We keep getting asked for a big six-axis robot arm by shops that mill, deburr and trim large castings and mouldings. They want 80 kg at the tool flange and 2,838 mm of reach, from the base axis to the wrist centre. The tool pushes back while it cuts, so the arm has to be stiff sideways as well as strong. The first three axes should do at least 75 degrees a second and the last three 180. It has to work all the way round its base with no dead sector. If the control fails at full swing with the arm stretched out, something in the machine must stop it before the cables tear. Replacing a cheap part afterwards is fine.

The cells are full of chips and coolant, so IP66, and no cable or hose may hang outside. Tools bolt to an ISO 9409-1-125-6-M10 flange. The foot goes on an 800 mm square floor plate with M20 anchors. Keep the arm under 950 kg, because that is what our customers' forklifts take at that distance. Supply is 400 V three-phase, and shop air is there. A fitter must be able to change any motor without separating the links.

We'll build about 40 a year. I'd like parts and labour under 40,000 euros without the control cabinet. We have our own lathes, mills, a large router, laser, press brake, welding, paint and assembly. Close by are foundries for sand, die and investment casting, a forge, moulders, gear cutters, grinders, heat treaters and platers. Motors, gearboxes and bearings can come from the usual catalogues.

## Design

**What 80 kg at 2.8 m does to the joints**

The worst static case is the arm stretched out level. I split the reach into 260 mm from the base axis to the shoulder, 1,074 mm of upper arm, and a 1,500 mm forearm set 115 mm above the elbow: 260 + 1,074 + 1,504 = 2,838 mm. The tool face lies 197 mm further out. The payload alone then loads the shoulder with 80 × 9.81 × 2.775 = 2.2 kNm. With the links' own weight I estimate 6.4 kNm at the shoulder and 2.7 kNm at the elbow.

A counterbalance would relieve the shoulder, but it adds weight and outside joints that need sealing from chips. A 40 Nm motor through 236:1 at 82 % efficiency gives 7.7 kNm rated and 19.4 kNm peak, so I do without one. The elbow gets 23 × 200 × 0.82 = 3.8 kNm, against its 2.7. The base axis carries no weight about its own axis; 40 Nm through 173:1 gives it 5.7 kNm rated and 14.2 kNm peak for acceleration.

In the wrist, the load at the tool face asks 80 × 9.81 × 0.197 = 155 Nm of axis 5. A 4.2 Nm motor through 120:1 gives 413 Nm. Axes 4 and 6 use the same motor and get 437 and 294 Nm. All six reducers are bought cycloidal units with their own main bearings and seals.

**Holding the arm from both sides**

A one-sided shoulder is cheaper, but one reducer bearing then takes all the sideways tilt. A side force of 1 kN at the flange makes 2.8 kNm there. With a second bearing 309 mm from the reducer's own, that becomes a pair of 9 kN forces. Axes 2, 3 and 5 therefore have a reducer on the near side and a trunnion with a bearing on the far side.

The far bearings must not fight the reducers. On axes 2 and 3 they are cylindrical roller bearings that float along the axis, with C5 play. Opposite seats are bored in one clamping and finished to the measured mating part, so the shoulder bearing sits at most 0.035 mm off centre, against the 0.10 mm its play allows. The price is that the bearing only helps once its play is taken up.

The trunnions are hollow, because motors 2 and 3 lie on their axes and have to come out somewhere. Motor 2 is 230 mm across its corners and passes a 248 mm bore; motor 3 is 186 mm and passes 188 mm.

A one-piece upper arm could not go over the shoulder: the trunnion ends 245 mm from the middle, and the arm's hub face stands at 195 mm. Nor could the trunnion come in from outside, since its 320 mm seal track does not pass the hub's 308 mm opening. I split the arm down the middle. The far half slides on last, led by two long dowels, and eight M20 screws draw the halves together.

**Getting the harness through four joints**

Motor 1 stands 204 mm beside the base axis and drives through a spur pair. On the axis it would block the 88 mm cable tube. About a metre of cable hangs free there, so half a turn each way stays at the 180 degrees a metre that the cable stands.

The elbow swings 220 degrees. Twisting the bundle 110 degrees each way would need 110 / 180 = 0.61 m along the axis, and there is about 0.11 m between encoder and cover. So the bundle lies there in a U, and its bend rolls round the axis. One leg is clamped to the arm, the other to an aluminium tray over the brake. The shoulder uses a rolling loop too. Slit acetal sleeves keep the cables off the steel.

Motors 5 and 6 could sit behind the elbow and drive long concentric shafts, but those would be over a metre long, need bearings of their own and twist under load. In the wrist body the two motors weigh 9 kg together and cost the elbow 9 × 9.81 × 1.25 = 110 Nm, which it can spare. Toothed belts bring their drive to a cross shaft and to a hollow shaft round it. At peak torque a belt pulls 12.5 / 0.0382 = 327 N; it is bought for 600 N.

**Stopping a full-circle axis**

With two dampers beside one another and a fixed dog, the base would lose about 30 degrees at each end. Instead the dog drags a loose steel ring, whose lugs reach a damper 2 degrees past half a turn either way. I estimate 3.3 kJ in the stretched arm and rotor. A damper crushes at 100 kN on a 305 mm lever, or 30.5 kNm. If the drive still pushes with 14.2 kNm, the arm stops after 3,300 / 16,300 × 305 = 62 mm of the 70 mm stroke. At the motor's 3,400 rpm, though, a runaway turns at 118 degrees a second, not 100, and brings 4.6 kJ. That takes 86 mm, so the damper must grow. Even 62 mm lets the cables twist by 194 degrees, over the 180 that their free metre stands; it must get longer too.

Polyurethane buffers end axes 2 to 5. Axis 6 has only the controller's limits, since no cable passes it. Axis 4 twists 1.1 m of cable, which stands 1.1 × 180 = 198 degrees; a runaway would tear it. So a steel dog under the forearm tube meets a stop on top of the collar, half a degree past 150 either way. That costs the axis 30 degrees at each end. Even a buffer squeezed flat adds only 8 degrees, and the cables twist by 158. At its peak the drive pushes a buffer with 1,300 / 0.145 = 9.0 kN; the same buffer on axis 5 gets 1,230 / 0.122 = 10.1 kN. The blow of a forearm that arrives at speed comes on top of that, and I have not worked it out. The push alone takes 5.2 kN of the 5.7 that friction holds at each of the dog's screws, so the dog needs a key; then the crash test must show that dog and stop hold the blow.

**Making forty a year**

Half an upper arm milled from solid would start as a block of over 400 kg, and most of that would become chips. At 40,000 euros an arm that is out, and 40 a year will not pay for die-casting tools. Base, carousel, both arm halves, elbow housing, forearm tube, wrist body and tilt housing are sand castings in A356, mostly 12 to 18 mm thick, with draft and 3 mm of stock on machined faces.

Small aluminium parts are turned or milled from 6061; the wrist cheek is routed from plate. Covers are flat 5052, laser-cut, 5 or 6 mm thick, and both sides of the upper arm share the same three shapes. Trunnions are 42CrMo4 with hardened, ground and nickel-plated seal tracks. The spur gears are 16MnCr5, hobbed, case-hardened and ground. Hard laser-cut rings spread the load of the large carrier screws on the aluminium.

Against coolant, covers sit on 3 mm nitrile gaskets squeezed by 15 %, many pilots carry O-rings and most other joints get sealant. Cable rooms take air at 0.2 bar, and a 0.3 bar valve relieves them if the regulator fails. Lip seals keep the grease out of them.

**Building and servicing it**

The base comes first, then the carousel with reducer 1, reducer 2 and its trunnion, the near arm half, the complete elbow, and the far half. Motor 2 follows through its trunnion, then the forearm tube, the stop of axis 4 and the bench-built wrist. The harness is drawn in and clamped link by link.

Motors 1, 5 and 6 come out through covers. Motor 3 needs its sleeve and the loop tray out first. Motor 4 leaves through the elbow's rear cap once motor 3 is out.

**Check against the brief**

- Payload: met on static torque at every axis, with the load centred at the tool face. Reducer 4's main bearing is not yet shown to hold: I estimate 3,000 Nm of tilt in motion against 3,300, without cutting force or an emergency stop. Both must be worked out before release, and a load centred well ahead of the flange needs a load chart.
- Reach: met, 2,838 mm.
- Speed: met, 85 degrees a second at the slowest of the first three and 200 of the last three. On axes 1 to 3 this is short-time duty.
- Sideways stiffness: to be tested, because of the far bearings' play.
- All the way round: met, ±180 degrees. On a pedestal, the controller must hold axis 2 to 147 degrees while the arm is over the stop.
- Runaway stop: missed on the base axis until damper and free cable are longer; then to be tested there and, once the dog has its key, on axis 4, whose cables twist too. The blows on the buffers of axes 2, 3 and 5 are still to be worked out. The base's damper is scrap afterwards, and the reducer of the axis that crashed needs checking.
- IP66: to be tested.
- Nothing hanging outside: met for the arm's own cables, from the connector panel on the base; missed for a spindle's cable and hoses, which need a way through the closed wrist.
- Tool flange: met, with the bolt circle, the pin hole and the 80 mm recess. The rim is 176 mm across, wider than the standard's, and would keep off tools with an outside register. Its front 10 mm are therefore turned down to 160 mm.
- M20 anchors, 400 V and shop air: met.
- Floor plate: met; the stop's pillar reaches furthest, 350 mm from the centre against 400.
- Mass: met, 855 kg.
- Motor changes: met with the arm propped, since each motor carries its axis's brake; motor 4 is slow.
- Cost: not costed; drives and castings need quotes before release. Sand castings, flat covers, catalogue drives and one motor type for three axes serve it.

Two more things to watch: the elbow's cable loop needs an endurance test, and the first carousel and elbow castings need checking for small voids in their thick places.

design.py (build123d, millimetres) builds the pieces and their assembly, and ends with product, the parts list, where each made piece names the folder of its shop programs. Its other words: bodies: what moves as one, the first standing still; joins: how the copies of a body hold; joints: a tree, each at 0 in the pose drawn; couples: gears, screws, belts and cables; followers: pushed along until they touch; cables: drawn only; order: each copy with the way it comes from, and how far; show: about six seconds of the product at work; stands: false if it is held, hung or bolted down; mounted: what a wall, door or bench holds; pushed: stays until it is moved on; in_place: wound, tied or threaded where it sits; yearly: how many are made in a year; spec: the ratings, loads, sizes and flows of such a product; drives: what moves each axis; tools: tool points with their payload. Part 1 of 6:

FILE: design.py
"""Six-axis industrial robot arm: 80 kg payload, 2,838 mm reach, all motors and cables inside.

The forearm points to -x. The near side (-y) carries the reducers of axes 2, 3 and 5, the far side the trunnions and the harness.
"""

import math
from collections import namedtuple
from functools import cache

from build123d import *


# ---------------------------------------------------------------- axes

SHOULDER_AHEAD, SHOULDER_HEIGHT = 260, 595
ARM_LENGTH = 1074  # axis 2 to axis 3
FOREARM_RISE, FOREARM_LENGTH = 115, 1500  # axis 3 to the wrist centre
NOSE_AHEAD = 480  # axis 3 to the elbow housing's front face
FLANGE_AHEAD = 197  # wrist centre to the tool face

ACROSS = Plane((0, 0, 0), (1, 0, 0), (0, 1, 0))  # heights on it are y
AHEAD = Plane((0, 0, 0), (0, 0, 1), (-1, 0, 0))  # heights on it are -x
FLOOR = Pos(0, 0, 0)
SHOULDER = Pos(-SHOULDER_AHEAD, 0, SHOULDER_HEIGHT)
ELBOW = SHOULDER * Pos(0, 0, ARM_LENGTH)
WRIST = ELBOW * Pos(-FOREARM_LENGTH, 0, FOREARM_RISE)
AXIS_2, AXIS_3, AXIS_5 = (joint * ACROSS.location for joint in (SHOULDER, ELBOW, WRIST))
AXIS_4 = ELBOW * Pos(-NOSE_AHEAD, 0, FOREARM_RISE) * AHEAD.location
AXIS_6 = WRIST * AHEAD.location
FLIP = Rot(180, 0, 0)

# ---------------------------------------------------------------- shop standards

PITCH = {4: 0.7, 5: 0.8, 6: 1, 8: 1.25, 10: 1.5, 12: 1.75, 16: 2, 20: 2.5}
TAP_DRILL = {4: 3.3, 5: 4.2, 6: 5, 8: 6.8, 10: 8.5, 12: 10.2, 16: 14, 20: 17.5}
CLEARANCE = {4: 4.5, 5: 5.5, 6: 6.6, 8: 9, 10: 11, 12: 13.5, 16: 17.5, 20: 22}
HEAD = {5: 8.5, 6: 10, 8: 13, 10: 16, 12: 18, 16: 24, 20: 30}  # ISO 4762
KEY = {5: 4, 6: 5, 8: 6, 10: 8, 12: 10, 16: 14, 20: 17}
COUNTERBORE = {5: 10, 6: 11, 8: 14.5, 10: 18, 12: 20, 16: 26, 20: 34}
SUNK_HEAD = 2.24  # ISO 10642, in diameters
Ring = namedtuple("Ring", "bore outside width")
WASHERS = {10: Ring(10.5, 20, 2), 12: Ring(13, 24, 2.5), 20: Ring(21, 37, 3)}  # ISO 7089, 300 HV
DOWELS = {8: (20, 8), 12: (30, 14)}  # ISO 2338: length, and how far it stands out
PRESSURE_RING = 5  # hard plate between a circle of screw heads and a casting
POINT = 0.3  # a drill's cone, in diameters
DRAFT = math.tan(math.radians(1))
STOCK = 3  # on machined faces of castings
WALL, ARM_WALL = 12, 16  # of castings
LEAD = 0.8  # lead-in chamfer; it also breaks the cut edges of castings
EDGE_BREAK = 0.5  # on other cut edges that a hand meets; hole mouths and cuts that run out in cast skin are deburred by hand
SLOT_TRAVEL = 2  # a dowel's slot is so much longer than wide
PLAY, WIDE_PLAY = 0.045, 0.06  # off the radius of a pilot, and of one over 250 across
CLOSE, WIDE_CLOSE = 0.005, 0.01  # off the radius of a pilot that lines up a far bearing, on axis 5 and on axes 2 and 3; its bore is finished to the measured pilot
SLIP, TIGHT, SNUG = 0.02, 0.02, 0.005  # on the radius of a keyed hub's bore, of a press fit, and of a small bearing's seat on its shaft
EASY, FLOAT = 0.01, 1  # on the radius of a bearing ring that slides, and its room along the axis
RUN = 0.3  # between the parts of a reducer
COVER, GASKET, GASKET_GAP = 6, 3, 2.55  # a soft gasket, 50 Shore A, squeezed by 15 %: at 0.3 bar it stays shut between the screws
COVER_RIM, COVER_EDGE = 19, 9  # from a cover's edge to its window and to its screws
TUMBLER = 300  # covers under this length are tumbled; the others get a chamfer
CORD, GROOVE_DEPTH, GROOVE_WIDTH = 3, 2.4, 4  # O-rings are squeezed by 18 to 20 %

# ---------------------------------------------------------------- bought units

Motor = namedtuple("Motor", "square corner circle screw flange pilot shaft shaft_length key key_rise stator brake brake_length encoder encoder_length socket")
LARGE = Motor(180, 115, 100, 12, 18, 114.3, 35, 79, 10, 3, 142, 140, 88, 110, 40, "stator")  # axis 1
REAR_FED = LARGE._replace(socket="encoder")  # axis 2: its plug lies right under the far shoulder cover
MEDIUM = Motor(142, 93, 82.5, 10, 14, 130, 32, 58, 10, 3, 165, 124, 65, 100, 35, "stator")  # axis 3
SMALL = Motor(80, 52, 45, 6, 8, 70, 19, 45, 0, 0, 120, 76, 40, 70, 25, "encoder")  # axes 4 to 6, with a plain shaft
MOTOR_PILOT, MOTOR_SHOULDER, SHOULDER_STEP = 3, 4, 3  # how far a motor's spigot and its shaft's shoulder stand out, and the shoulder's height
Plug = namedtuple("Plug", "thread pitch outside length")
M40, M23, M17 = Plug(40, 1.5, 46, 60), Plug(23, 1, 27, 48), Plug(17, 1, 21, 40)
PLUG_THREAD, PLUG_KNEE = 8, 43  # the angled plug's cable leaves so far above the socket
SOCKET_RISE, SOCKET_BACK = 8, 28  # a large or medium motor's socket: above the stator's side, and from its rear end
REAR_SOCKET_R, REAR_SOCKET_BACK = 84, 4  # the angled socket of motor 2: from the axis, and behind the encoder
CENTRE_BEARING, TUBE_SEAL = Ring(120, 150, 16), Ring(100, 120, 12)
TILT_BEARING, TILT_SEAL = Ring(80, 100, 10), Ring(90, 110, 12)
SHAFT_BEARING, NEEDLE_BEARING, FOREARM_SEAL = Ring(30, 62, 16), Ring(14, 20, 14), Ring(38, 52, 7)
HOLLOW_SEAL, CROSS_SEAL = Ring(40, 68, 7), Ring(14, 24, 7)  # they shut the mitre gears' room off from the belts
SHIM, LOCK_NUT, LOCK_NUT_PITCH = Ring(30, 42, 1), Ring(30, 45, 9), 1.5  # DIN 988, chosen in steps of 0.1 to set each mitre gear; KMK 6
Gear = namedtuple("Gear", "module teeth width")
CENTRE_GEAR_1, PINION_1 = Gear(3, 112, 26), Gear(3, 24, 32)
CENTRE_GEAR_4, PINION_4 = Gear(2, 43, 20), Gear(2, 20, 27)
BEVEL = Gear(2.5, 30, 12)
BACKLASH = 0.05  # in modules, off each wheel's teeth
BEVEL_FRONT, BEVEL_BACK = 31, 57  # from the apex to the hub's ends
BELT_PITCH, BELT_TEETH, BELT_WIDTH, MOTOR_TEETH, WRIST_TEETH = 5, 160, 15, 48, 72  # HTD 5M; the motor's peak torque pulls it with 327 N
PULLEY_WIDTH, PULLEY_HUB, PULLEY_HUB_R, BEVEL_HUB_R = 20, 4, 28, 25
Bush = namedtuple("Bush", "bore outside width screw torque")  # keyless taper locking bushes; the peak torques on them are 12.5 and 19 N m
MOTOR_BUSH, CROSS_BUSH = Bush(19, 35, 21, 4, 127), Bush(14, 26, 17, 3, 55)
Key = namedtuple("Key", "width height length depth")  # DIN 6885 A; depth: of its seat in the shaft
CROSS_KEY, MITRE_KEY = Key(5, 5, 16, 3), Key(8, 7, 20, 4)
PAIR_CLIP, ARM_CLIP, WRIST_CLIP = 35, 26, 19  # bores of the harness clamps
CLIP_FOOT, CLIP_BAND, CLIP_WIDTH = 12, 1.5, 15  # foot: from the screw to the bore
REDUCTION = {1: 37, 2: 236, 3: 201, 4: 59, 5: 81, 6: 57}  # input to carrier

# Reducers: heights on each one's axis. rim: the case's flange; barrel and spigot lie before and behind it.
Reducer = namedtuple("Reducer", "rim rim_from rim_to carrier face back circle")
R1 = Reducer(257, 204, 284, 190, 196, 318, 243)
R2 = Reducer(222, -109, -51, 150, -160, -38, 203)
R3 = Reducer(160, -160, -110, 121, -180, -98, 143)
R4 = Reducer(106, -4, 50, 82, 62, 0, 97)
R5 = Reducer(104, -102, -88, 72, -140, -66, 95)
R6 = Reducer(95, 130, 146, 66, 172, 106, 86)
R1_SPIGOT, R2_SPIGOT, R3_SPIGOT, R5_SPIGOT, R6_SPIGOT = 215, 182, 130, 80, 74  # radii of the cases' pilots
R1_PILOT, R2_PILOT, R3_PILOT, R4_PILOT, R5_PILOT, R6_PILOT = 130, 60, 60, 50, 20, 30  # radii of the carriers' pilots
PILOT_LENGTH = 5
# Radius and height of the O-rings in the cases' pilots, and in the carriers' faces outside their screws
CASE_GROOVES = {1: (R1_SPIGOT - WIDE_PLAY, 298), 2: (R2_SPIGOT - WIDE_CLOSE, -39), 5: (R5_SPIGOT - CLOSE, -78), 6: (R6_SPIGOT - PLAY, 119)}
FACE_GROOVES = {1: (181.5, R1.face), 2: (141.5, R2.face), 4: (76.5, R4.face)}
R1_POCKETS, R1_POCKET = 18, 42
R3_SEAM = -150
R2_BACK = -26  # the case's rear face
SUN_1, SUN_1_KEY, SUN_4, SUN_4_KEY = 130, 18, 60, 10  # gear seats on the hollow input shafts

# ---------------------------------------------------------------- base

FOOT_R, FOOT_X, FOOT_Y, FOOT_THICK = 300, 263, 287, 20
BASE_R, BASE_NECK_R, BASE_SHOULDER, SKIRT_TOP = 235, 229, 162, 62
BASE_CEILING = 158
RIB_ANGLES, RIB_ROOT, RIB_TIP = (74, 108, 149, 211, 252, 286), 62, 20
FEED_PAD_HALF, FEED_PAD_FOOT, FEED_PAD_KNEE, FEED_PAD_R = 8, 55, 120, 191  # behind each rib: the metal's way from the top's risers to the rib's root
FLOOR_CIRCLE, FLOOR_HOLE = 266, 22
FLOOR_ANGLES = [quarter + way * a for quarter in (90, 270) for way in (1, -1) for a in (32.5, 45)] + [90, 270]
BOX_X, BOX_Y, BOX_TOP, BOX_TAPER = 248, 155, 172, 3
PANEL_SIZE, PANEL_HEIGHT, PANEL_THICK, PANEL_WALL = (280, 130, 30), 98, 8, 18
SOCKETS = {**{axis: (M40, (62 * k - 88, 18)) for k, axis in enumerate((1, 2, 3))}, **{axis: (M23, (5 + 48 * k, -28)) for k, axis in enumerate((4, 6, 5))}}
SOCKET_FLAT, SOCKET_TAIL, SOCKET_NUT, AIR_SPOT = 1, 30, 5, (-57, -28)
EARTH_SPOT = (146, -58)  # on the connector box, beside the panel
BASE_ROOM_R, BOX_FLOOR, FLOOR_COVER_R, FLOOR_RECESS = 209, 32, 230, (232, 13)
CABLE_TUBE_BORE, CABLE_TUBE_FOOT, CABLE_TUBE_TOP, CABLE_TUBE_COLLAR = 88, 164, 414, (55, R1.face - PILOT_LENGTH - 1, 206)  # collar: radius, from, to
LUG_THICK, LUG_LENGTH, LUG_BARREL, LOCK_WASHER = 1, 20, 6.4, Ring(6.1, 11.8, 1.6)  # of the earth wire
# The hard stop of axis 1. A dog under reducer 1 drags the slider, a ring on the base's neck, until one of its lugs meets a damper on the stop block, at 182 degrees each way.
# At full reach and speed the arm and the rotor bring 3.3 kJ. A damper holds 30.5 kN m, the drive pushes with 14.2 at most: the arm stands after 62 of its 70 of stroke.
STOP_1, OVERRUN = Rot(0, 0, 74), 2  # toward the block; degrees past the range
DOG_INNER, DOG_OUTER, DOG_HALF, DOG_SCREW_ANGLE, DOG_SUNK, DOG_PLAY = 196, 220, 14.5, 10.5, 30, 0.1  # its foot bears in the case with 147 kN, 205 MPa
TOOTH_HALF, TOOTH_HEIGHT, TOOTH_ROOT, SLIDER_NOSE_HALF = 4, 17, 1, 6  # halves in degrees
SLIDER_TRAVEL = TOOTH_HALF + SLIDER_NOSE_HALF + OVERRUN
SLIDER_PARKED = OVERRUN - SLIDER_TRAVEL  # where the end of the range leaves it
NECK_STEPS = (TOP_LAND_R, DOG_FLOOR), (SLIDER_GUIDE_R, SLIDER_LEDGE) = (193, 186), (221, 178)
SLIDER_THICK, SLIDER_PLAY, SLIDER_R, SLIDER_BACK_R, SLIDER_BACK_HALF, SLIDER_LUG_TIP = 25, 0.4, 232, 270, 56, 36  # a lug bends the back with 750 MPa of its 1,200
HEAD_WAY = (SLIDER_R, 254, 12)  # in the slider, for the heads of the ring's screws: radii and depth
DAMPER, DAMPER_WALL, DAMPER_STUD, STOP_PAD = (50, 108, 10), 3, 12, (50, 12, 10)  # diameter, length, thread
DAMPER_R, DAMPER_ANGLE, DAMPER_SEAT, DAMPER_HEIGHT = 305, 17, -70, 191  # its axis touches that circle at that angle; its seat lies so far along it
BLOCK_PLAN, BLOCK_SEAT, BLOCK_FOOT, BLOCK_FRONT, BLOCK_TOP = [(250, 48), (340, 58)], 124, 25, 284, 218  # plan: radius and half width
BLOCK_SPOTS, TENON_FROM, TENON_WIDTH, TENON_DEPTH = [(268, 35), (320, 41)], 262, 30, 15  # the tenon bears in the base with 85 MPa
PILLAR_PLAN, PILLAR_ROOM = [(222, 47), (342, 60)], ((44, 58, 8), 60, 318)  # its hollow: section, height of the middle, and reach
DRAIN_ANGLE, DRAIN_HEIGHT, DRAIN_WAY, DRAIN_RING_R, SUMP_FLOOR = 120, 169, 6, 6, 216  # the grease outlet under reducer 1
CARRIER_1_CIRCLE = 165

# ---------------------------------------------------------------- carousel

RING_TOP, DECK_EDGE, DECK_FRONT = 312, 412, -133
TOWER_X = CENTRE_GEAR_1.module * (CENTRE_GEAR_1.teeth + PINION_1.teeth) / 2
TOWER_R, TOWER_FOOT_R, TOWER_TOP = 150, 160, 694
TOWER_MOUTH, MOTOR_1_SEAT, GEAR_CEILING = 133, 420, 398
CENTRE_GEAR_1_AT, PINION_1_AT = 328, 325
CENTRE_BEARING_AT, TUBE_SEAL_AT = 372, 398
NECK_PLAN = [(135, -136), (40, -85), (-200, -85), (-200, 150), (-30, 150), (135, 136)]
BUTTRESS_PLAN, BUTTRESS_TOP = [(70, 96), (160, 192), (215, 135)], (602, 560)
DRUM_END, BOSS_FACE = 161, 180
SIDE_PADS, SIDE_PAD_SIZE, SIDE_PAD_HEIGHT = [(-117, 272, 5), (0, 266, 2), (117, 272, 5)], (30, 104), 356  # x, face, holes
FILLER, FILLER_TOP, FILLER_THREAD = (0, -196), 446, 20
ADAPTER_2_R, ADAPTER_2_FACE, ADAPTER_2_CIRCLE = 171, -8, 162
NECK_BAR, NECK_BAR_AT = (26, 18, 5), (79, 621)  # carries a harness clamp
# The far supports of axes 2 and 3. Each motor comes out through its trunnion's bore. The roller bearings come apart and float along the axis. Opposite pilots are bored
# in one clamping, and each arm half's seats in one with its dowel holes. Pilots and dowels leave a bearing 0.035 (axis 2) or 0.045 (axis 3) off centre at most;
# fitted and cold, its C5 play leaves it 0.10 or 0.07 at least. Radii of the trunnion's bore, pilot and screws, of the boss under it and of the arm's hub
Support = namedtuple("Support", "bore pilot circle boss hub bearing seal guard", defaults=(None,))
SUPPORT_2 = Support(124, 130, 146, 158, 186, Ring(260, 320, 28), Ring(320, 350, 15))
SUPPORT_3 = Support(94, 100, 116, 128, 154, Ring(200, 250, 24), Ring(260, 290, 15), 152)  # a cone on the trunnion guards the seal
TRUNNION_START, TRUNNION_FLANGE, TRUNNION_BEARING_AT = BOSS_FACE - 10, 209, 215
RACE_TIGHT = 0.025  # on the radius of a roller bearing's m6 seat
# The outer rings drop into the arm half at 110 C. The smallest ring is still tight in the aluminium at 64 C, and a retainer clamps each against its lip.
SHRUNK = {SUPPORT_2: 0.09, SUPPORT_3: 0.07}  # off the radius of their seats
RETAINER_THICK, RETAINER_LAP, RETAINER_SCREWS_OUT, RETAINER_NIP = 4, 5, 6.5, 0.05  # lap and screws: from the ring's rim
SLEEVE_WALL, SLEEVE_BARB, SLEEVE_SLIT, SLEEVE_END_PLAY = 4, 0.7, 6, 0.3

# ---------------------------------------------------------------- upper arm

Outline = namedtuple("Outline", "shoulder elbow front rear")  # radii of four tangent arcs
ARM_OUTLINE, ARM_FACE = Outline(192, 158, 1800, 2100), Outline(169, 131, 1260, 2800)
ARM_HALF, ARM_WIDEST, ARM_SIDE_WALL, ARM_BLEND = 292, 215, 18, 20
FORK_R, FORK_HALF, FORK_ROUND, FORK_RISE = 303, 207, 60, 7
LIP_BEVEL, LIP_BEVEL_HALF = [(226, 326), (270, 326), (270, 381)], 165  # the fork's rear lip clears the tower's lid while the buffers give
ELBOW_FORK_R, ELBOW_FORK_HALF = 224, {-1: 168, 1: 200}
ELBOW_FORK_RISE = 4  # of the fork's floor behind the elbow
SCOOP_LIP, SCOOP_SLOPE, SCOOP_SIZE = (-100, 688), 55, (166, 108)
HUB_FACE, HUB_SEAT, HUB_LIP = 195, 198, 6
GUARD_AT, CHEEK_BLEND, SCOOP_BLEND = HUB_FACE - 2, 24, ARM_WALL
RETAINER_AT, SEAL_FLOOR = TRUNNION_BEARING_AT - RETAINER_THICK, TRUNNION_BEARING_AT + RETAINER_NIP  # the seals stop on the retainers
PAD_FOOT, PAD_LEAN, PAD_HEIGHT = (-128, 288), 3.9, 385
FRONT_COVER, FRONT_COVER_AT = (400, 312, 95), (-12, 172)
SHOULDER_EGG, ELBOW_EGG = ((0, 0), 165, (35, 147), 75), ((0, ARM_LENGTH), 126, (35, 947), 95)
MIDDLE_COVER, MIDDLE_COVER_AT = (218, 498, 52), (76, 529)
TIE_SPOTS = [(x, MIDDLE_COVER_AT[1] + z) for x in (-66, 216) for z in (-178, -54, 54, 178)]
TIE_SEAT, TIE_BOSS = 265, 22
TIE_COLLAR_R, TIE_COLLAR_FOOT, TIE_COLLAR_KNEE = 26, 180, 258  # inside the near half: the wall between each tie's counterbore and the cable room
ARM_DOWELS = [(-74, 380), (226, 645)]
ARM_PORTS = [(x, z) for z in (248, 815) for x in (50, 102)]
ARM_BAR_HEIGHT, ARM_BAR_FACE, ARM_BAR = MIDDLE_COVER_AT[1], 232, (30, 18, 5)  # across the far middle window, for a harness clamp and the earth screws
BUFFER_3, BUFFER_3_SPOT = (54, 32, 10), (-85, 110)  # diameter, height, stud; across the scoop and up it
BACK_BUFFER, BACK_BUFFER_SPOT = (50, 50, 10), (162, 80)  # axis 3 swung over backward: along the fork's floor and beside the middle plane
# Axis 2: a rib in the far half's fork carries buffers, which meet two lugs on the drum. Each way has its angle of the axis, its buffers' y and the radius of its lug's tip
STOPS_2 = {-1: (-37.3, (30, 90), 282), 1: (153.3, (50, 110), 268)}
STOP_2_R, STOP_2_RIB, STOP_2_TIP, STOP_2_LUG = 256, 36, 229, (34, 140)  # lug: thickness at its tip, length
VALVE_ANGLE, VALVE_Y, HUB_PLUG_Y = 125, 250, -195

# ---------------------------------------------------------------- elbow and forearm

NOSE_R, NOSE_BORE, NOSE_CIRCLE = 130.5, 112, 120.5
# Sections of the housing: x, half width at the forearm's axis, half width and height of the bilge, half width and height of the keel.
ELBOW_ROWS = [(-NOSE_AHEAD, NOSE_R, 130, 104, 10, -15.5), (-340, 125, 121, -8, 76, -52), (-170, 116, 113, -80, 82, -112), (-40, 112, 110, -118, 82, -148), (85, 112, 110, -78, 82, -106)]
ELBOW_HUB_R, ELBOW_FACE, ELBOW_SPOT_R = 144, -108, 164
ROOF_EDGE, ROOF_SLOPE, ROOF_BLEND = 178, 11.5, 20
TOP_COVER_R, TOP_COVER_X, TOP_COVER_RISE = 72, -55, 2
EYE_AT, EYE_R, EYE_RIB = (-333, 246), 45, 12
EYE_HOLE, EYE_HOLE_HEIGHT = 20, 222  # for the 19 mm pin of a 3.25 t shackle
ELBOW_PADS, TOP_PAD_SIZE, TOP_PAD_ROUND = [(-404, 248), (-166, 228)], (28, 104), 12
REAR_R, REAR_HEIGHT, REAR_FACE, REAR_CAP, REAR_BORE, REAR_CIRCLE = 98, 50, 134, 6, 76, 88
REAR_CORE_R = 68  # cores the crown of the rear boss out to a wall's thickness
ADAPTER_3_R, ADAPTER_3_FACE, CARRIER_3_CIRCLE, MOTOR_3_WAY = 124, -80, 110, 97
COLLAR_LENGTH = 60
KEEL_BOSS = Plane((-150, 20, -97)).rotated((0, 18, 0))  # for a harness clamp; its screw points to the hatch
# The harness loop of axis 3 lies on a tray that arches over the brake of motor 3. The motor's flats pass between the tray's lugs, and a driver reaches each screw through the sleeve.
TRAY_BORE, TRAY_R, TRAY_SEAT, TRAY_FLOOR, TRAY_TOP, TRAY_WALL = MEDIUM.brake / 2 + 2, SUPPORT_3.bore - 1, 87, 97, 125, 3.5  # radii, and heights on the axis
TRAY_END, TRAY_PLAY, TRAY_EDGE, TRAY_NOTCH, TRAY_CIRCLE, TRAY_GRIP = -25, 0.3, 1.5, 24, 82, 5  # end: the z of both tips; notch: in the wall, for the clamp
HUB_CLIP_AT, HUB_CLIP_TURN, TRAY_CLIP_AT, TRAY_CLIP_TURN = (135, 52), -145, 72, -15  # the screws of the loop's two clamps
LOOP_BEND = 4  # the loop's least radius, in diameters of its thickest cable
TRAY_LUG_TIP, TRAY_LUG_BACK, TRAY_LUG_WIDTH = MEDIUM.square / 2 + 3, 78, 20  # two lugs, cast inside the trunnion's boss
TRAY_LUG = [(TRAY_LUG_TIP, TRAY_LUG_BACK), (131, TRAY_LUG_BACK), (131, 106), (115, 106), (115, 95), (111, TRAY_SEAT + STOCK), (TRAY_LUG_TIP, TRAY_SEAT + STOCK)]
MOTOR_4_DROP = CENTRE_GEAR_4.module * (CENTRE_GEAR_4.teeth + PINION_4.teeth) / 2
MOTOR_4_FACE, GEAR_ROOM_4, GEAR_ROOM_4_R, GEARS_4_AT = -59, -45, 88, -40
FILLER_4_AT, DRAIN_4_AT = -20, 43
CABLE_TUBE_4, CABLE_TUBE_4_END, CABLE_TUBE_4_COLLAR = Ring(32, FOREARM_SEAL.bore, 0), 70, (22, GEAR_ROOM_4 + 4)
TUBE_R, TUBE_COLLAR_R, TUBE_COLLAR, TUBE_END, TUBE_GROOVE = 125, 128, 450, 488, (462, 468)
TUBE_BORE, TUBE_WEB, TUBE_PILOT, TUBE_MOUTH, CARRIER_4_CIRCLE = 115, 82, 98, 95, 66
# The hard stop of axis 4. A dog under the forearm tube meets a buffer of the stop on top of the collar, at 150.5 degrees each way.
# The drive pushes a buffer with 9.0 kN at most. That loads each screw of the stop with 3.6 kN and each of the dog's with 5.2; friction holds 5.7.
# The blow of a moving forearm comes on top, and is left to the crash test.
STOP_4_FOOT, STOP_4_RIB = (146.5, 28, 4, 58), (131.5, 160, 92)  # foot: radius, half angle, from, to; rib: radii and front end
STOP_4_GRIP, STOP_4_SPOTS = 12, [(22.5, 16), (22.5, 46), (-22.5, 16), (-22.5, 46)]  # angle and height, between the collar's screws
BUFFER_4 = (145, 15.5, 77)  # lever, the angle at which it meets the dog, and height
DOG_4, DOG_4_GRIP, DOG_4_SCREW_ANGLE = (160, 14, 63, 91), 20, 7.5  # radius, half angle, from, to

# ---------------------------------------------------------------- wrist

WRIST_TOP, WRIST_NOSE_R, WRIST_KNEE, WRIST_FAR = 115, 98, 125, 172
WRIST_END = FOREARM_LENGTH - NOSE_AHEAD - TUBE_END
WRIST_CORNERS, WRIST_TAIL = (335, 342), (490, 38)
WRIST_NECK_R, WRIST_CIRCLE, WRIST_SEAT, WRIST_POCKET = 98, 112, 514, 32
WRIST_SCREW_ANGLES = [side + a for side in (90, 270) for a in (-45, -15, 15, 45)]
BAY_BACK, BAY_FAR, BAY_ROUND = (155, 205), (106, 113), (95, 60)  # the fork's recess at the axis and at the top
WRIST_COVER_R, WRIST_COVER_X, WRIST_COVER_RISE, WRIST_PAD = 97, 315, 2, (448, 121)
BUFFER_5, BUFFER_5_HEIGHT = (28, 20, 6), 55
CHEEK_THICK, CHEEK_LENGTH, CHEEK_CHAMFER = 40, 352, 17
CHEEK_OUTSIDE = -R5.face + CHEEK_THICK
DARK_COVER = (138, 448, 95)  # from, to, half height
CHEEK_WINDOW = (222, 398, 56)
CHEEK_SCREW_SPOTS = [(x, z) for x in (205, 262, 318, 372) for z in (70, -70)]
CHEEK_DOWELS = [(192, 0), (420, 0)]
CHEEK_PAD, CHEEK_PAD_SIZE, CHEEK_PAD_DEPTH = 108, (32, 86), 2
CHEEK_TAPS, CHAMFER_TAPS = ([polar(105, way * angle) for way in (1, -1)] for angle in (30, 150))
CHEEK_SPOT_FACE = (8, 12)  # diameter and depth; the drill starts square in the chamfer
FORK_PAD, FORK_PAD_AT, FORK_PAD_TOP = (34, 18, 4), (56, 109), 88  # on the boss of the far cheek
LOBE_CIRCLE, LOBE_WIDTH, LOBE_SWEEP, LOBE_HUB, LOBE_ANGLES, LOBE_DEPTH, BUTTON_R = 61, 44, 19, 30, (60, 180, 300), 3, 24
BELT_FLOOR, PLATE_FLOOR, PLATE_SIZE, PLATE_SLOTS, PLATE_TRAVEL = 122, 112, (122, 84, 10), (52, 20), 3
PLATES = {5: (10, 8), 6: (0, PLATE_SIZE[2])}  # legs and web of each motor's plate: motor 5 stands further out, so that its shaft reaches through its belt
ECCENTRIC_R = 11  # pushes a motor plate along its slots
WRIST_MOTOR_X, WRIST_MOTOR_Z, PULLEY_6_AT, PULLEY_5_AT = 245.5, 44, 129, 150
FAR_COVER = (94, 340, 107, 30)  # nose radius, rear end, half height, corner
TILT_BOSS_R, TILT_BOSS_FACE, TILT_SEAL_AT, TILT_TRACK_END, TILT_BEARING_AT = 85, 92, 93, 104, 108
TILT_R, TILT_BARREL_R, TILT_FAR = 96, 86, 70
TILT_PLUGS, WRIST_RING_SCREWS = [(240, 12), (300, 0), (90, -10)], 24  # angle and y: two plugs on top, and the drain below
# The housing's pilots are bored in line, and the seats in body and cheek in one clamping with their dowel holes. Pilots and dowels leave the far bearing 0.02 off centre
# at most; its C5 play and its sliding inner ring leave it 0.04 at least.
TILT_PILOT, TILT_FLANGE_R, TILT_FLANGE, TILT_CIRCLE, TILT_END = 42, 62, 82, 53, 128
HOLLOW_SHAFT, HOLLOW_BORE, HOLLOW_SHOULDER, HOLLOW_SEAT = (21, 149), 15, 120, 32
HOLLOW_FLANGE_R, HOLLOW_FLANGE, HOLLOW_CIRCLE, THREAD_RELIEF, SPACER_R = 31, 6, 25, (13.8, 3), 19  # relief: radius and width
CROSS_SHAFT, CROSS_KEY_AT, CROSS_LEAD = (-92, 171), -78, (1, 3)  # the lead passes the seal's lip
TOOL_R, TOOL_REGISTER = 88, (80, 10)  # register: radius and length, for tools that centre on the outside
TOOL_CIRCLE, TOOL_RECESS, TOOL_RECESS_DEPTH, TOOL_PIN = 62.5, 40, 8, 10  # ISO 9409-1-125-6-M10
TOOL_SCREW_CIRCLE, TOOL_SCREW_ANGLES = 53, [group + a for group in (60, 180, 300) for a in (-17.5, 0, 17.5)]


# ---------------------------------------------------------------- features that many pieces share

def polar(r, angle):
    return r * math.cos(math.radians(angle)), r * math.sin(math.radians(angle))


def circle_of(r, count, first=0):
    return [polar(r, first + 360 * k / count) for k in range(count)]


def mirrored(points):
    """The points, and their images across the x axis."""
    return [*points, *[(x, -y) for x, y in points[::-1]]]


def side_plane(y):
    """A plane to draw (x, z) on."""
    return Plane.XZ.offset(-y)


def shape(points, plane=Plane.XY):
    with BuildSketch(plane) as sketch:
        Polygon(*points, align=None)
    return sketch.sketch


def laid(face, plane):
    return plane * face


def turn(profile, frame=Plane.XY, mode=Mode.ADD):
    """Revolves (radius, height) about the frame's z axis."""
    revolve(shape(profile, Plane(frame.origin, frame.x_dir, -frame.y_dir)), Axis(frame.origin, frame.z_dir), mode=mode)


def disc(r, low, high, bore=0):
    return [(bore, low), (r, low), (r, high), (bore, high)]


def seat(r, mouth, floor):
    """The profile of a bore with a lead-in."""
    way = math.copysign(1, floor - mouth)
    return [(0, mouth), (r + LEAD, mouth), (r, mouth + way * LEAD), (r, floor), (0, floor)]


def broken(profile, corners, size=LEAD):
    """The profile with those corners chamfered."""
    points = []
    for k, p in enumerate(profile):
        if k in corners:
            points += [tuple(a + (b - a) * size / math.dist(p, q) for a, b in zip(p, q)) for q in (profile[k - 1], profile[(k + 1) % len(profile)])]
        else:
            points.append(p)
    return points


def rim_break(r, level, way):
    """What a chamfer takes off the rim of a round face; the metal lies that way from its level."""
    return [(r - LEAD - 0.1, level - way * 0.1), (r + 0.3, level - way * 0.1), (r + 0.3, level + way * (LEAD + 0.3))]


def groove(r, middle):
    return disc(r + 1, middle - GROOVE_WIDTH / 2, middle + GROOVE_WIDTH / 2, r - GROOVE_DEPTH)


def face_groove(r, level):
    return disc(r + GROOVE_WIDTH / 2, level - GROOVE_DEPTH, level + GROOVE_DEPTH, r - GROOVE_WIDTH / 2)


def push(face, plane, depth, mode=Mode.ADD, taper=0):
    """Extrudes a flat face from the plane along its normal."""
    extrude(laid(face, plane), amount=depth, dir=plane.z_dir, taper=taper, mode=mode)


def blend(*sections, mode=Mode.ADD):
    """A ruled loft through (flat face, plane) pairs."""
    loft([laid(face, plane) for face, plane in sections], ruled=True, mode=mode)


def flat(points):
    turning = sum(a[0] * b[1] - a[1] * b[0] for a, b in zip(points, [*points[1:], points[0]]))
    return shape(points if turning > 0 else points[::-1])


def rounded(width, height, r, at=(0, 0), inset=0):
    with BuildSketch() as sketch:
        with Locations(at):
            RectangleRounded(width - 2 * inset, height - 2 * inset, max(r - inset, 4))
    return sketch.sketch


def round_face(r, at=(0, 0)):
    with BuildSketch() as sketch:
        with Locations(at):
            Circle(r)
    return sketch.sketch


def egg(a, ra, b, rb, inset=0):
    """Two circles and their outer tangents."""
    a, b, ra, rb = Vector(a), Vector(b), ra - inset, rb - inset
    way, spread = (b - a).normalized(), math.degrees(math.acos((ra - rb) / (b - a).length))
    left, right = way.rotate(Axis.Z, spread), way.rotate(Axis.Z, -spread)
    with BuildSketch() as sketch:
        with BuildLine():
            Line(a + right * ra, b + right * rb)
            ThreePointArc(b + right * rb, b + way * rb, b + left * rb)
            Line(b + left * rb, a + left * ra)
            ThreePointArc(a + left * ra, a - way * ra, a + right * ra)
        make_face()
    return sketch.sketch


def sector(inner, outer, half, corner=0):
    """A piece of a ring, so many degrees to both sides of +x."""
    with BuildSketch() as sketch:
        Circle(outer)
        Circle(inner, mode=Mode.SUBTRACT)
        Polygon((0, 0), polar(2 * outer, -half), polar(2 * outer, half), align=None, mode=Mode.INTERSECT)
        if corner:
            fillet(sketch.vertices(), corner)
    return sketch.sketch


def oval(first, last, r, inset=0):
    return egg((first + r, 0), r, (last - r, 0), r, inset)


# A hole: d and depth are the drill's; thread is (diameter, pitch, depth), ream the finished diameter, sink a countersink's.
Drilling = namedtuple("Drilling", "at along d depth thread ream sink", defaults=(None, None, None))
DowelSlot = namedtuple("DowelSlot", "face plane floor")  # floor: its height on the plane of the mouth


def tapped(at, along, m, engaged, pitch=None, sink=None):
    fine, pitch = pitch, pitch or PITCH[m]
    reach = math.ceil(engaged + 2 * pitch)
    return Drilling(Vector(at), Vector(along), m - fine if fine else TAP_DRILL[m], reach + math.ceil(1.6 * pitch), (m, pitch, reach), None, sink)


def drill(holes):
    """Cuts the holes, each with its drill's point."""
    cutters = []
    for hole in holes:
        r, wide, reach = hole.d / 2, hole.d / 2, 0
        if hole.thread:
            wide, reach = hole.thread[0] / 2, hole.thread[2]
        if hole.ream:
            wide, reach = hole.ream / 2, hole.depth - 0.5
        mouth = [(hole.sink / 2, 0), (wide, hole.sink / 2 - wide)] if hole.sink else [(wide, 0)]
        steps = [(wide, reach), (r, reach)] if reach else []
        profile = [(0, 0), *mouth, *steps, (r, hole.depth), (0, hole.depth + POINT * hole.d)]
        cutters.append(Plane(hole.at, z_dir=hole.along) * Solid.revolve(shape(profile, Plane.XZ).face(), 360, Axis.Z))
    add(cutters, mode=Mode.SUBTRACT)


def sink(holes):
    """Cuts flat-bottomed counterbores."""
    add([Solid.make_cylinder(hole.d / 2, hole.depth, Plane(hole.at, z_dir=hole.along)) for hole in holes], mode=Mode.SUBTRACT)


def threads(holes):
    return [{"male": False, "d": h.thread[0], "pitch": h.thread[1], "from": list(h.at), "to": list(h.at + h.along * h.thread[2])} for h in holes if h.thread]


FASTENERS = []


class Fasteners:
    """Like screws, pins or plugs. They stand on `plane`, whose z points out of the work, and pass `grip` before they take hold.
    `under` is the thickness of a washer or pressure ring between the plane and their heads."""

    def __init__(self, kind, d, length, grip, plane, spots, body, under=0):
        self.kind, self.d, self.length, self.grip, self.plane, self.spots, self.body, self.under = kind, d, length, grip, plane, spots, body, under
        self.name = f"{kind} {'' if kind == 'Dowel' else 'M'}{d}" + f"x{length}" * (kind != "Washer")
        self.places = [plane * Pos(*spot) for spot in spots]
        self.out, self.washers = list(Plane(plane).z_dir), None
        before = sum(len(other.places) for other in FASTENERS if other.name == self.name)
        self.copies = [f"{self.name}-{before + k + 1}" for k in range(len(spots))]
        FASTENERS.append(self)

    def seen(self, home, below):
        """Each one's point so far below its seat, and its direction, in a piece that stands at home."""
        planes = [Plane(home.inverse() * place * Pos(0, 0, -below)) for place in self.places]
        return [(plane.origin, -plane.z_dir) for plane in planes]

    def tapped(self, home, through=None, sink=None):
        return [tapped(at, along, self.d, through or self.length - self.grip - self.under, sink=sink) for at, along in self.seen(home, self.grip)]

    def clear(self, home, start=0, depth=None):
        return [Drilling(at, along, CLEARANCE[self.d], depth or self.grip - start + 0.5) for at, along in self.seen(home, start)]

    def sunk(self, home, depth, d=None):
        return [Drilling(at, along, d or (WASHERS[self.d].outside + 1 if self.washers else COUNTERBORE[self.d]), depth) for at, along in self.seen(home, -depth)]

    def reamed(self, home, side, play=EASY):
        """A dowel's holes: it is tight in the piece below the joint (side 1), and slides in the one above (-1)."""
        depth = self.length - self.grip + 1 if side > 0 else self.grip + 3
        return [Drilling(at, along * side, self.d - 0.2, depth, None, self.d + 2 * (-SNUG if side > 0 else play)) for at, along in self.seen(home, self.grip)]

    def slot(self, home, start=0, depth=None, play=SLIP):
        """The last dowel's slot in the piece above the joint. It points to the pilot, or to the first dowel of a pair: that alone centres, and this dowel only clocks."""
        *_, (x0, y0), (x, y) = (0, 0), *self.spots
        with BuildSketch() as sketch:
            SlotCenterToCenter(SLOT_TRAVEL, self.d + 2 * play)
        mouth = down(self.places[-1] * Rot(0, 0, math.degrees(math.atan2(y - y0, x - x0))), start - self.grip)
        return DowelSlot(sketch.sketch, Plane(home.inverse() * mouth), -(depth or self.grip - start + 1))


def on_washers(d, length, grip, plane, spots, body):
    screws = Fasteners("Screw", d, length, grip, plane, spots, body, WASHERS[d].width)
    screws.washers = Fasteners("Washer", d, WASHERS[d].width, 0, plane, spots, body)
    return screws


def dowels(d, joint, spots, body):
    """They stand out of the joint's face, and are tight in the piece below it."""
    length, proud = DOWELS[d]
    return Fasteners("Dowel", d, length, proud, up(joint, proud), spots, body)


def places(name):
    return [up(place, group.under) for group in FASTENERS if group.name == name for place in group.places]


def up(frame, height):
    return frame * Pos(0, 0, height)


def down(frame, height):
    return up(frame, height) * FLIP


def near(joint, y):
    """The plane at y that looks to the near side; spots on it are (x, z)."""
    return joint * side_plane(y).location


def radial(frame, angle, r, height):
    """A place beside the frame's axis, whose z points away from it."""
    return frame * Rot(0, 0, angle) * Pos(r, 0, height) * Rot(0, 90, 0)


# ---------------------------------------------------------------- covers

class Cover:
    """A flat cover on a gasket. outline(inset) is its face, `seats` are the faces that its copies close."""

    def __init__(self, outline, spots, seats, body, thick=COVER, screw=16, rim=COVER_RIM):
        self.outline, self.spots, self.thick, self.rim, self.seats = outline, spots, thick, rim, seats
        # Both sides of the upper arm take the same cover: a seat with way -1 is closed from below its plane.
        self.covers = [up(plane, GASKET_GAP if way > 0 else -GASKET_GAP - thick) for plane, way in seats]
        self.gaskets = [up(plane, 0 if way > 0 else -GASKET) for plane, way in seats]
        grip = GASKET_GAP + thick
        self.screws = [Fasteners("Cover screw", 5, screw, grip, up(plane, grip) if way > 0 else down(plane, -grip), [(x, y * way) for x, y in spots], body) for plane, way in seats]

    def routed_sides(self):
        """The sides that look outward, 1 the top and -1 the underside, if the cover is too long for the tumbler."""
        return sorted({way for _, way in self.seats}, reverse=True) if round(max(self.outline(0).bounding_box().size)) >= TUMBLER else []

    def window(self):
        return self.outline(self.rim)

    def plane(self, home, k=0):
        return Plane(home.inverse() * self.seats[k][0])


def far_cover_outline(inset):
    nose, end, half, corner = FAR_COVER
    with BuildSketch() as sketch:
        add(egg((0, 0), nose, (WRIST_KNEE + 15, 0), half, inset))
        with Locations((WRIST_KNEE + 15, 0)):
            Rectangle(end - inset - WRIST_KNEE - 15, 2 * (half - inset), align=(Align.MIN, Align.CENTER))
        fillet(sketch.vertices().group_by(Axis.X)[-1], corner - inset)
    return sketch.sketch


def box_spots(size, across, upward, at=(0, 0)):
    """Screws along the straight sides and in the corners of a rounded rectangle."""
    x, y, r = size[0] / 2 - COVER_EDGE, size[1] / 2 - COVER_EDGE, size[2] - COVER_EDGE
    corner = r * (1 - math.sqrt(0.5))
    spots = [(a, s * y) for a in across for s in (1, -1)] + [(s * x, b) for b in upward for s in (1, -1)] + [(s * (x - corner), t * (y - corner)) for s in (1, -1) for t in (1, -1)]
    return [(at[0] + a, at[1] + b) for a, b in spots]


def egg_spots(size, around, lobe):
    a, ra, b, rb = size
    return [(c[0] + polar(r - COVER_EDGE, angle)[0], c[1] + polar(r - COVER_EDGE, angle)[1]) for c, r, angles in ((a, ra, around), (b, rb, lobe)) for angle in angles]


PAD_PLANE = Plane((PAD_FOOT[0], 0, PAD_FOOT[1]), (0, -1, 0), (-polar(1, PAD_LEAN)[0], 0, polar(1, PAD_LEAN)[1]))
ROOF_PLANE = Plane((0, 0, ROOF_EDGE)).rotated((0, ROOF_SLOPE, 0))
PANEL_PLANE = Plane((BOX_X, 0, PANEL_HEIGHT), (0, 1, 0), (1, 0, 0))
REAR_PLANE = Plane((REAR_FACE, 0, REAR_HEIGHT), (0, 1, 0), (1, 0, 0))
ARM_SIDES = [(near(SHOULDER, -ARM_HALF), 1), (near(SHOULDER, ARM_HALF), -1)]

PANEL = Cover(lambda inset: rounded(*PANEL_SIZE, inset=inset), box_spots(PANEL_SIZE, (-64, 0, 64), (0,)), [(PANEL_PLANE.location, 1)], "base", PANEL_THICK, 20)
BOTTOM = Cover(lambda inset: round_face(FLOOR_COVER_R - inset), circle_of(FLOOR_COVER_R - COVER_EDGE, 16), [(down(FLOOR, FLOOR_RECESS[1]), 1)], "base",
               rim=FLOOR_COVER_R - BASE_ROOM_R)
LID = Cover(lambda inset: round_face(TOWER_R - inset), circle_of(TOWER_R - COVER_EDGE, 8), [(Pos(TOWER_X, 0, TOWER_TOP), 1)], "carousel", COVER - 1, rim=TOWER_R - TOWER_MOUTH)
FRONT = Cover(lambda inset: rounded(*FRONT_COVER, FRONT_COVER_AT, inset), box_spots(FRONT_COVER, (-97, 0, 97), (-45, 45), FRONT_COVER_AT), [(SHOULDER * PAD_PLANE.location, 1)],
              "upper arm")
LOWER = Cover(lambda inset: egg(*SHOULDER_EGG, inset), egg_spots(SHOULDER_EGG, (22, 131, 183, 233, 283, 333), (10, 77, 135)), ARM_SIDES, "upper arm")
MIDDLE = Cover(lambda inset: rounded(*MIDDLE_COVER, MIDDLE_COVER_AT, inset), box_spots(MIDDLE_COVER, (0,), (-108, 0, 108), MIDDLE_COVER_AT), ARM_SIDES, "upper arm")
UPPER = Cover(lambda inset: egg(*ELBOW_EGG, inset), egg_spots(ELBOW_EGG, (15, 62, 108, 150, 195), (205, 285, 15)), ARM_SIDES, "upper arm")
HATCH = Cover(lambda inset: round_face(TOP_COVER_R - inset), circle_of(TOP_COVER_R - COVER_EDGE, 6, 30), [(ELBOW * ROOF_PLANE.location * Pos(TOP_COVER_X, 0, TOP_COVER_RISE), 1)], "elbow",
              COVER - 1)
TOP = Cover(lambda inset: round_face(WRIST_COVER_R - inset), circle_of(WRIST_COVER_R - COVER_EDGE, 6), [(WRIST * Pos(WRIST_COVER_X, 0, WRIST_TOP + WRIST_COVER_RISE), 1)], "forearm",
            COVER - 1)
DARK = Cover(lambda inset: oval(*DARK_COVER, inset), egg_spots(((DARK_COVER[0] + DARK_COVER[2], 0), DARK_COVER[2], (DARK_COVER[1] - DARK_COVER[2], 0), DARK_COVER[2]), (90, 150, 210, 270),
                                                               (-95, -30, 30, 95)), [(near(WRIST, -CHEEK_OUTSIDE), 1)], "forearm", COVER - 1, rim=16)
BELTS = Cover(far_cover_outline, [*[polar(FAR_COVER[0] - COVER_EDGE, a) for a in (95, 152, 208, 265)], *[(x, s * (FAR_COVER[2] - COVER_EDGE)) for x in (145, 225, 305) for s in (1, -1)],
                                  *[(x, s * z) for x, z in ((65, 92), (FAR_COVER[1] - COVER_EDGE, 36)) for s in (1, -1)]], [(near(WRIST, WRIST_FAR), -1)], "forearm")

# ---------------------------------------------------------------- where the drives stand

MOTOR_1 = Pos(TOWER_X, 0, MOTOR_1_SEAT) * Rot(0, 0, 180) * FLIP
MOTOR_2 = down(AXIS_2, ADAPTER_2_FACE) * Rot(0, 0, 90)
MOTOR_3 = down(AXIS_3, ADAPTER_3_FACE) * Rot(0, 0, 90)
MOTOR_4 = up(AXIS_4, MOTOR_4_FACE) * Pos(-MOTOR_4_DROP, 0) * Rot(0, 0, -90)
MOTOR_5 = up(AXIS_5, PLATE_FLOOR + PLATES[5][0]) * Pos(WRIST_MOTOR_X, -WRIST_MOTOR_Z)
MOTOR_6 = up(AXIS_5, PLATE_FLOOR) * Pos(WRIST_MOTOR_X, WRIST_MOTOR_Z)

# Each shaft is turned so that its teeth stand in mesh.
BELT_SPAN, BELT_LEAN = math.hypot(WRIST_MOTOR_X, WRIST_MOTOR_Z), math.degrees(math.atan2(WRIST_MOTOR_Z, WRIST_MOTOR_X))
ROTOR_1 = MOTOR_1 * Rot(0, 0, 180 / PINION_1.teeth)
ROTOR_2, ROTOR_3 = down(AXIS_2, ADAPTER_2_FACE), down(AXIS_3, ADAPTER_3_FACE)
ROTOR_5, ROTOR_6 = (motor * Rot(0, 0, way * BELT_LEAN) for motor, way in ((MOTOR_5, -1), (MOTOR_6, 1)))
BELT_5, BELT_6 = (AXIS_5 * Rot(0, 0, way * BELT_LEAN) for way in (-1, 1))
SHAFT_5, SHAFT_6 = (belt * Rot(0, 0, 180) for belt in (BELT_5, BELT_6))
INPUT_6 = AXIS_6 * Rot(0, 0, -BELT_LEAN)
ON_MOTOR = {1: down(ROTOR_1, MOTOR_1_SEAT - PINION_1_AT), 4: down(MOTOR_4, GEARS_4_AT + PINION_4.width - MOTOR_4_FACE),
            5: up(ROTOR_5, PULLEY_5_AT - PLATE_FLOOR - PLATES[5][0]), 6: up(ROTOR_6, PULLEY_6_AT - PLATE_FLOOR)}

# A screw in the shaft's end draws each pinion, and the mitre gear of reducer 6, against a shoulder. Each hub stands 1 beyond its shaft.
END_WASHERS, PINION_1_RECESS = {1: 45, 4: 26, 6: 38}, (24, MOTOR_1_SEAT - LARGE.shaft_length - 1 - PINION_1_AT)  # diameters; radius and depth


def end_screw(d, length, hub_face, body):
    return Fasteners("Screw", d, length, 1, hub_face, [(0, 0)], body, PRESSURE_RING)


def motor_screws(size, frame, length, body):
    return Fasteners("Screw", size.screw, length, size.flange, down(frame, -size.flange), circle_of(size.circle, 4, 45), body)


def socket_of(size):
    """A motor's hybrid socket: angled on the encoder, or straight on the stator's side."""
    end = -size.stator - size.brake_length - size.encoder_length
    if size is SMALL:
        return Pos(16, 0, end - 12) * Rot(0, 90, 0)
    if size is REAR_FED:
        return Pos(-REAR_SOCKET_R, 0, end - REAR_SOCKET_BACK) * Rot(90, 0, 0)
    return radial(Pos(), 0, size.square / 2 + SOCKET_RISE, SOCKET_BACK - size.stator)


def bearing_floor(support):
    return TRUNNION_BEARING_AT + support.bearing.width


def scoop_plane():
    """Across the scoop under the elbow: z runs up its bottom line, y stands on it."""
    along = polar(1, SCOOP_SLOPE)
    return Plane((SCOOP_LIP[0], 0, SCOOP_LIP[1]), (0, 1, 0), (along[0], 0, along[1]))


def buffer_3_plane():
    (a, b), (across, along) = SCOOP_SIZE, BUFFER_3_SPOT
    rest = math.sqrt(1 - (across / a) ** 2)
    normal = scoop_plane().x_dir * (-across / a ** 2) + scoop_plane().y_dir * (rest / b)
    return Plane(scoop_plane().from_local_coords((across, b * (1 - rest), along)), z_dir=normal).offset(STOCK)


def back_buffer_plane(side):
    along, y = BACK_BUFFER_SPOT
    floor = Pos(0, 0, ARM_LENGTH) * Rot(0, -ELBOW_FORK_RISE, 0) * Pos(along, side * y, DRAFT * y - ELBOW_FORK_R)
    return Plane(floor * Rot(side * math.degrees(math.atan(DRAFT)), 0, 0))


def stop_2_frame(angle=0):
    """With axis 2 at that angle, its z runs out along the middle of the rib."""
    return Rot(0, -FORK_RISE - angle, 0)


def stop_2_planes():
    return [Plane(stop_2_frame() * Plane((-way * (STOP_2_RIB / 2 + DRAFT * y), y, STOP_2_R), z_dir=(-way, -DRAFT, 0)).location) for way, (_, spots, _) in STOPS_2.items() for y in spots]


def buffer_5_plane(way):
    run = BAY_BACK[1] - BAY_BACK[0]
    return Plane((BAY_BACK[0] + run * BUFFER_5_HEIGHT / WRIST_TOP, 0, way * BUFFER_5_HEIGHT), z_dir=(-WRIST_TOP, 0, way * run))


def on_hub(angle, y):
    """A radial plane on the rim of the upper arm's elbow hub."""
    x, z = polar(1, angle)
    r = ARM_OUTLINE.elbow - DRAFT * abs(abs(y) - ARM_WIDEST)
    return Plane((x * r, y, ARM_LENGTH + z * r), z_dir=(x, 0, z))


# ---------------------------------------------------------------- fasteners

# Preloads: M8 16, M10 38, M12 55, M16 103 and M20 120 kN; M10 heads that bear straight on 6061 take 28. Washers and pressure rings keep the castings under 180 MPa.

CARRIER_1 = Fasteners("Screw", 16, 70, R1.face - BASE_CEILING, down(FLOOR, BASE_CEILING), circle_of(CARRIER_1_CIRCLE, 18, 10), "base", PRESSURE_RING)
EARTH = Fasteners("Screw", 6, 10, LOCK_WASHER.width, up(PANEL_PLANE.location, LOCK_WASHER.width), [EARTH_SPOT], "base")  # takes the lug of the cabinet's earth lead
LUG_GRIP = LUG_THICK + LOCK_WASHER.width
BASE_EARTH = Fasteners("Screw", 6, 10, LUG_GRIP, down(FLOOR, BASE_CEILING - LUG_GRIP), [(135, -20)], "base")
RING_SHORT = Fasteners("Screw", 12, 60, R1.rim_to - R1.rim_from - R1_POCKET, down(FLOOR, R1.rim_from + R1_POCKET), circle_of(R1.circle, R1_POCKETS), "carousel")
RING_LONG = Fasteners("Screw", 12, 100, R1.rim_to - R1.rim_from, down(FLOOR, R1.rim_from), circle_of(R1.circle, R1_POCKETS, 10), "carousel")
MOTOR_1_SCREWS = motor_screws(LARGE, MOTOR_1, 35, "carousel")
MOTOR_2_SCREWS = motor_screws(REAR_FED, MOTOR_2, 35, "carousel")
ADAPTER_2_SCREWS = Fasteners("Screw", 8, 30, ADAPTER_2_FACE - R2_BACK, up(AXIS_2, ADAPTER_2_FACE), circle_of(ADAPTER_2_CIRCLE, 8, 22.5), "carousel")
CASE_2 = Fasteners("Screw", 12, 80, R2.rim_to - R2.rim_from, down(AXIS_2, R2.rim_from), circle_of(R2.circle, 36, 5), "carousel")
TRUNNION_2 = Fasteners("Screw", 10, 40, 18, up(AXIS_2, BOSS_FACE + 18), circle_of(SUPPORT_2.circle, 10), "carousel")
TRUNNION_3 = Fasteners("Screw", 10, 40, 18, up(AXIS_3, BOSS_FACE + 18), circle_of(SUPPORT_3.circle, 10), "elbow")
RETAINER_SCREWS = {support: Fasteners("Sunk screw", 4, 12, SEAL_FLOOR - RETAINER_AT, down(axis, RETAINER_AT), circle_of(support.bearing.outside / 2 + RETAINER_SCREWS_OUT, 12, 15), "upper arm")
                   for support, axis in ((SUPPORT_2, AXIS_2), (SUPPORT_3, AXIS_3))}
CARRIER_2 = Fasteners("Screw", 16, 65, HUB_SEAT + R2.face, near(SHOULDER, -HUB_SEAT), circle_of(120, 24, 7.5), "upper arm", PRESSURE_RING)
CASE_3_LONG = on_washers(12, 120, 100, near(ELBOW, R3.rim_from - 100), [polar(R3.circle, 15 * k - 7.5) for k in range(14)], "upper arm")
CASE_3_SHORT = on_washers(12, 60, HUB_SEAT + R3.rim_from, near(ELBOW, -HUB_SEAT), [polar(R3.circle, 262.5 + 15 * k) for k in range(4)], "upper arm")
TIES = on_washers(20, 300, TIE_SEAT, near(SHOULDER, -TIE_SEAT), TIE_SPOTS, "upper arm")
ARM_PINS = Fasteners("Dowel", 12, 60, 40, near(SHOULDER, 40) * FLIP, [(x, -z) for x, z in ARM_DOWELS], "upper arm")  # they lead the far half before its bearings meet
PORTS = {-1: Fasteners("Plug", 12, 10, -1, near(SHOULDER, 1 - ARM_HALF), ARM_PORTS, "upper arm"),
         1: Fasteners("Plug", 12, 10, -1, near(SHOULDER, ARM_HALF - 1) * FLIP, [(x, -z) for x, z in ARM_PORTS], "upper arm")}
HUB_PLUGS = [Fasteners("Plug", 16, 12, -5, SHOULDER * on_hub(angle, HUB_PLUG_Y).offset(-4).location, [(0, 0)], "upper arm") for angle in (90, 180)]
ARM_EARTH = Fasteners("Screw", 6, 10, LUG_GRIP, up(AXIS_2, ARM_BAR_FACE + LUG_GRIP), [(x, -ARM_BAR_HEIGHT) for x in (-5, 9)], "upper arm")
WRIST_EARTH = Fasteners("Screw", 6, 10, LUG_GRIP, near(WRIST, PLATE_FLOOR - WALL - LUG_GRIP), [(305, 0)], "forearm")
CARRIER_3 = Fasteners("Screw", 12, 120, ADAPTER_3_FACE - R3.face, down(AXIS_3, R3.face), circle_of(CARRIER_3_CIRCLE, 16), "elbow")
MOTOR_3_SCREWS = motor_screws(MEDIUM, MOTOR_3, 30, "elbow")
TRAY_SCREWS = Fasteners("Screw", 5, 16, TRAY_GRIP, up(AXIS_3, TRAY_SEAT + TRAY_GRIP), circle_of(TRAY_CIRCLE, 2), "elbow")
REAR_SCREWS = Fasteners("Cover screw", 5, 16, REAR_CAP, up(ELBOW * REAR_PLANE.location, REAR_CAP), circle_of(REAR_CIRCLE, 6, 30), "elbow")
COLLAR_SCREWS = Fasteners("Screw", 8, 60, 44, up(AXIS_4, 44), circle_of(NOSE_CIRCLE, 16, 11.25), "elbow")
CASE_4 = Fasteners("Screw", 8, 70, R4.rim_to - R4.rim_from, up(AXIS_4, R4.rim_to), circle_of(R4.circle, 12, 15), "elbow")
MOTOR_4_SCREWS = motor_screws(SMALL, MOTOR_4, 20, "elbow")
CARRIER_4 = Fasteners("Screw", 10, 40, TUBE_WEB - R4.face, up(AXIS_4, TUBE_WEB), circle_of(CARRIER_4_CIRCLE, 12, 15), "forearm", PRESSURE_RING)
WRIST_SCREWS = on_washers(10, 40, WRIST_END - WRIST_SEAT, up(AXIS_6, -WRIST_SEAT), [polar(WRIST_CIRCLE, a) for a in WRIST_SCREW_ANGLES], "forearm")
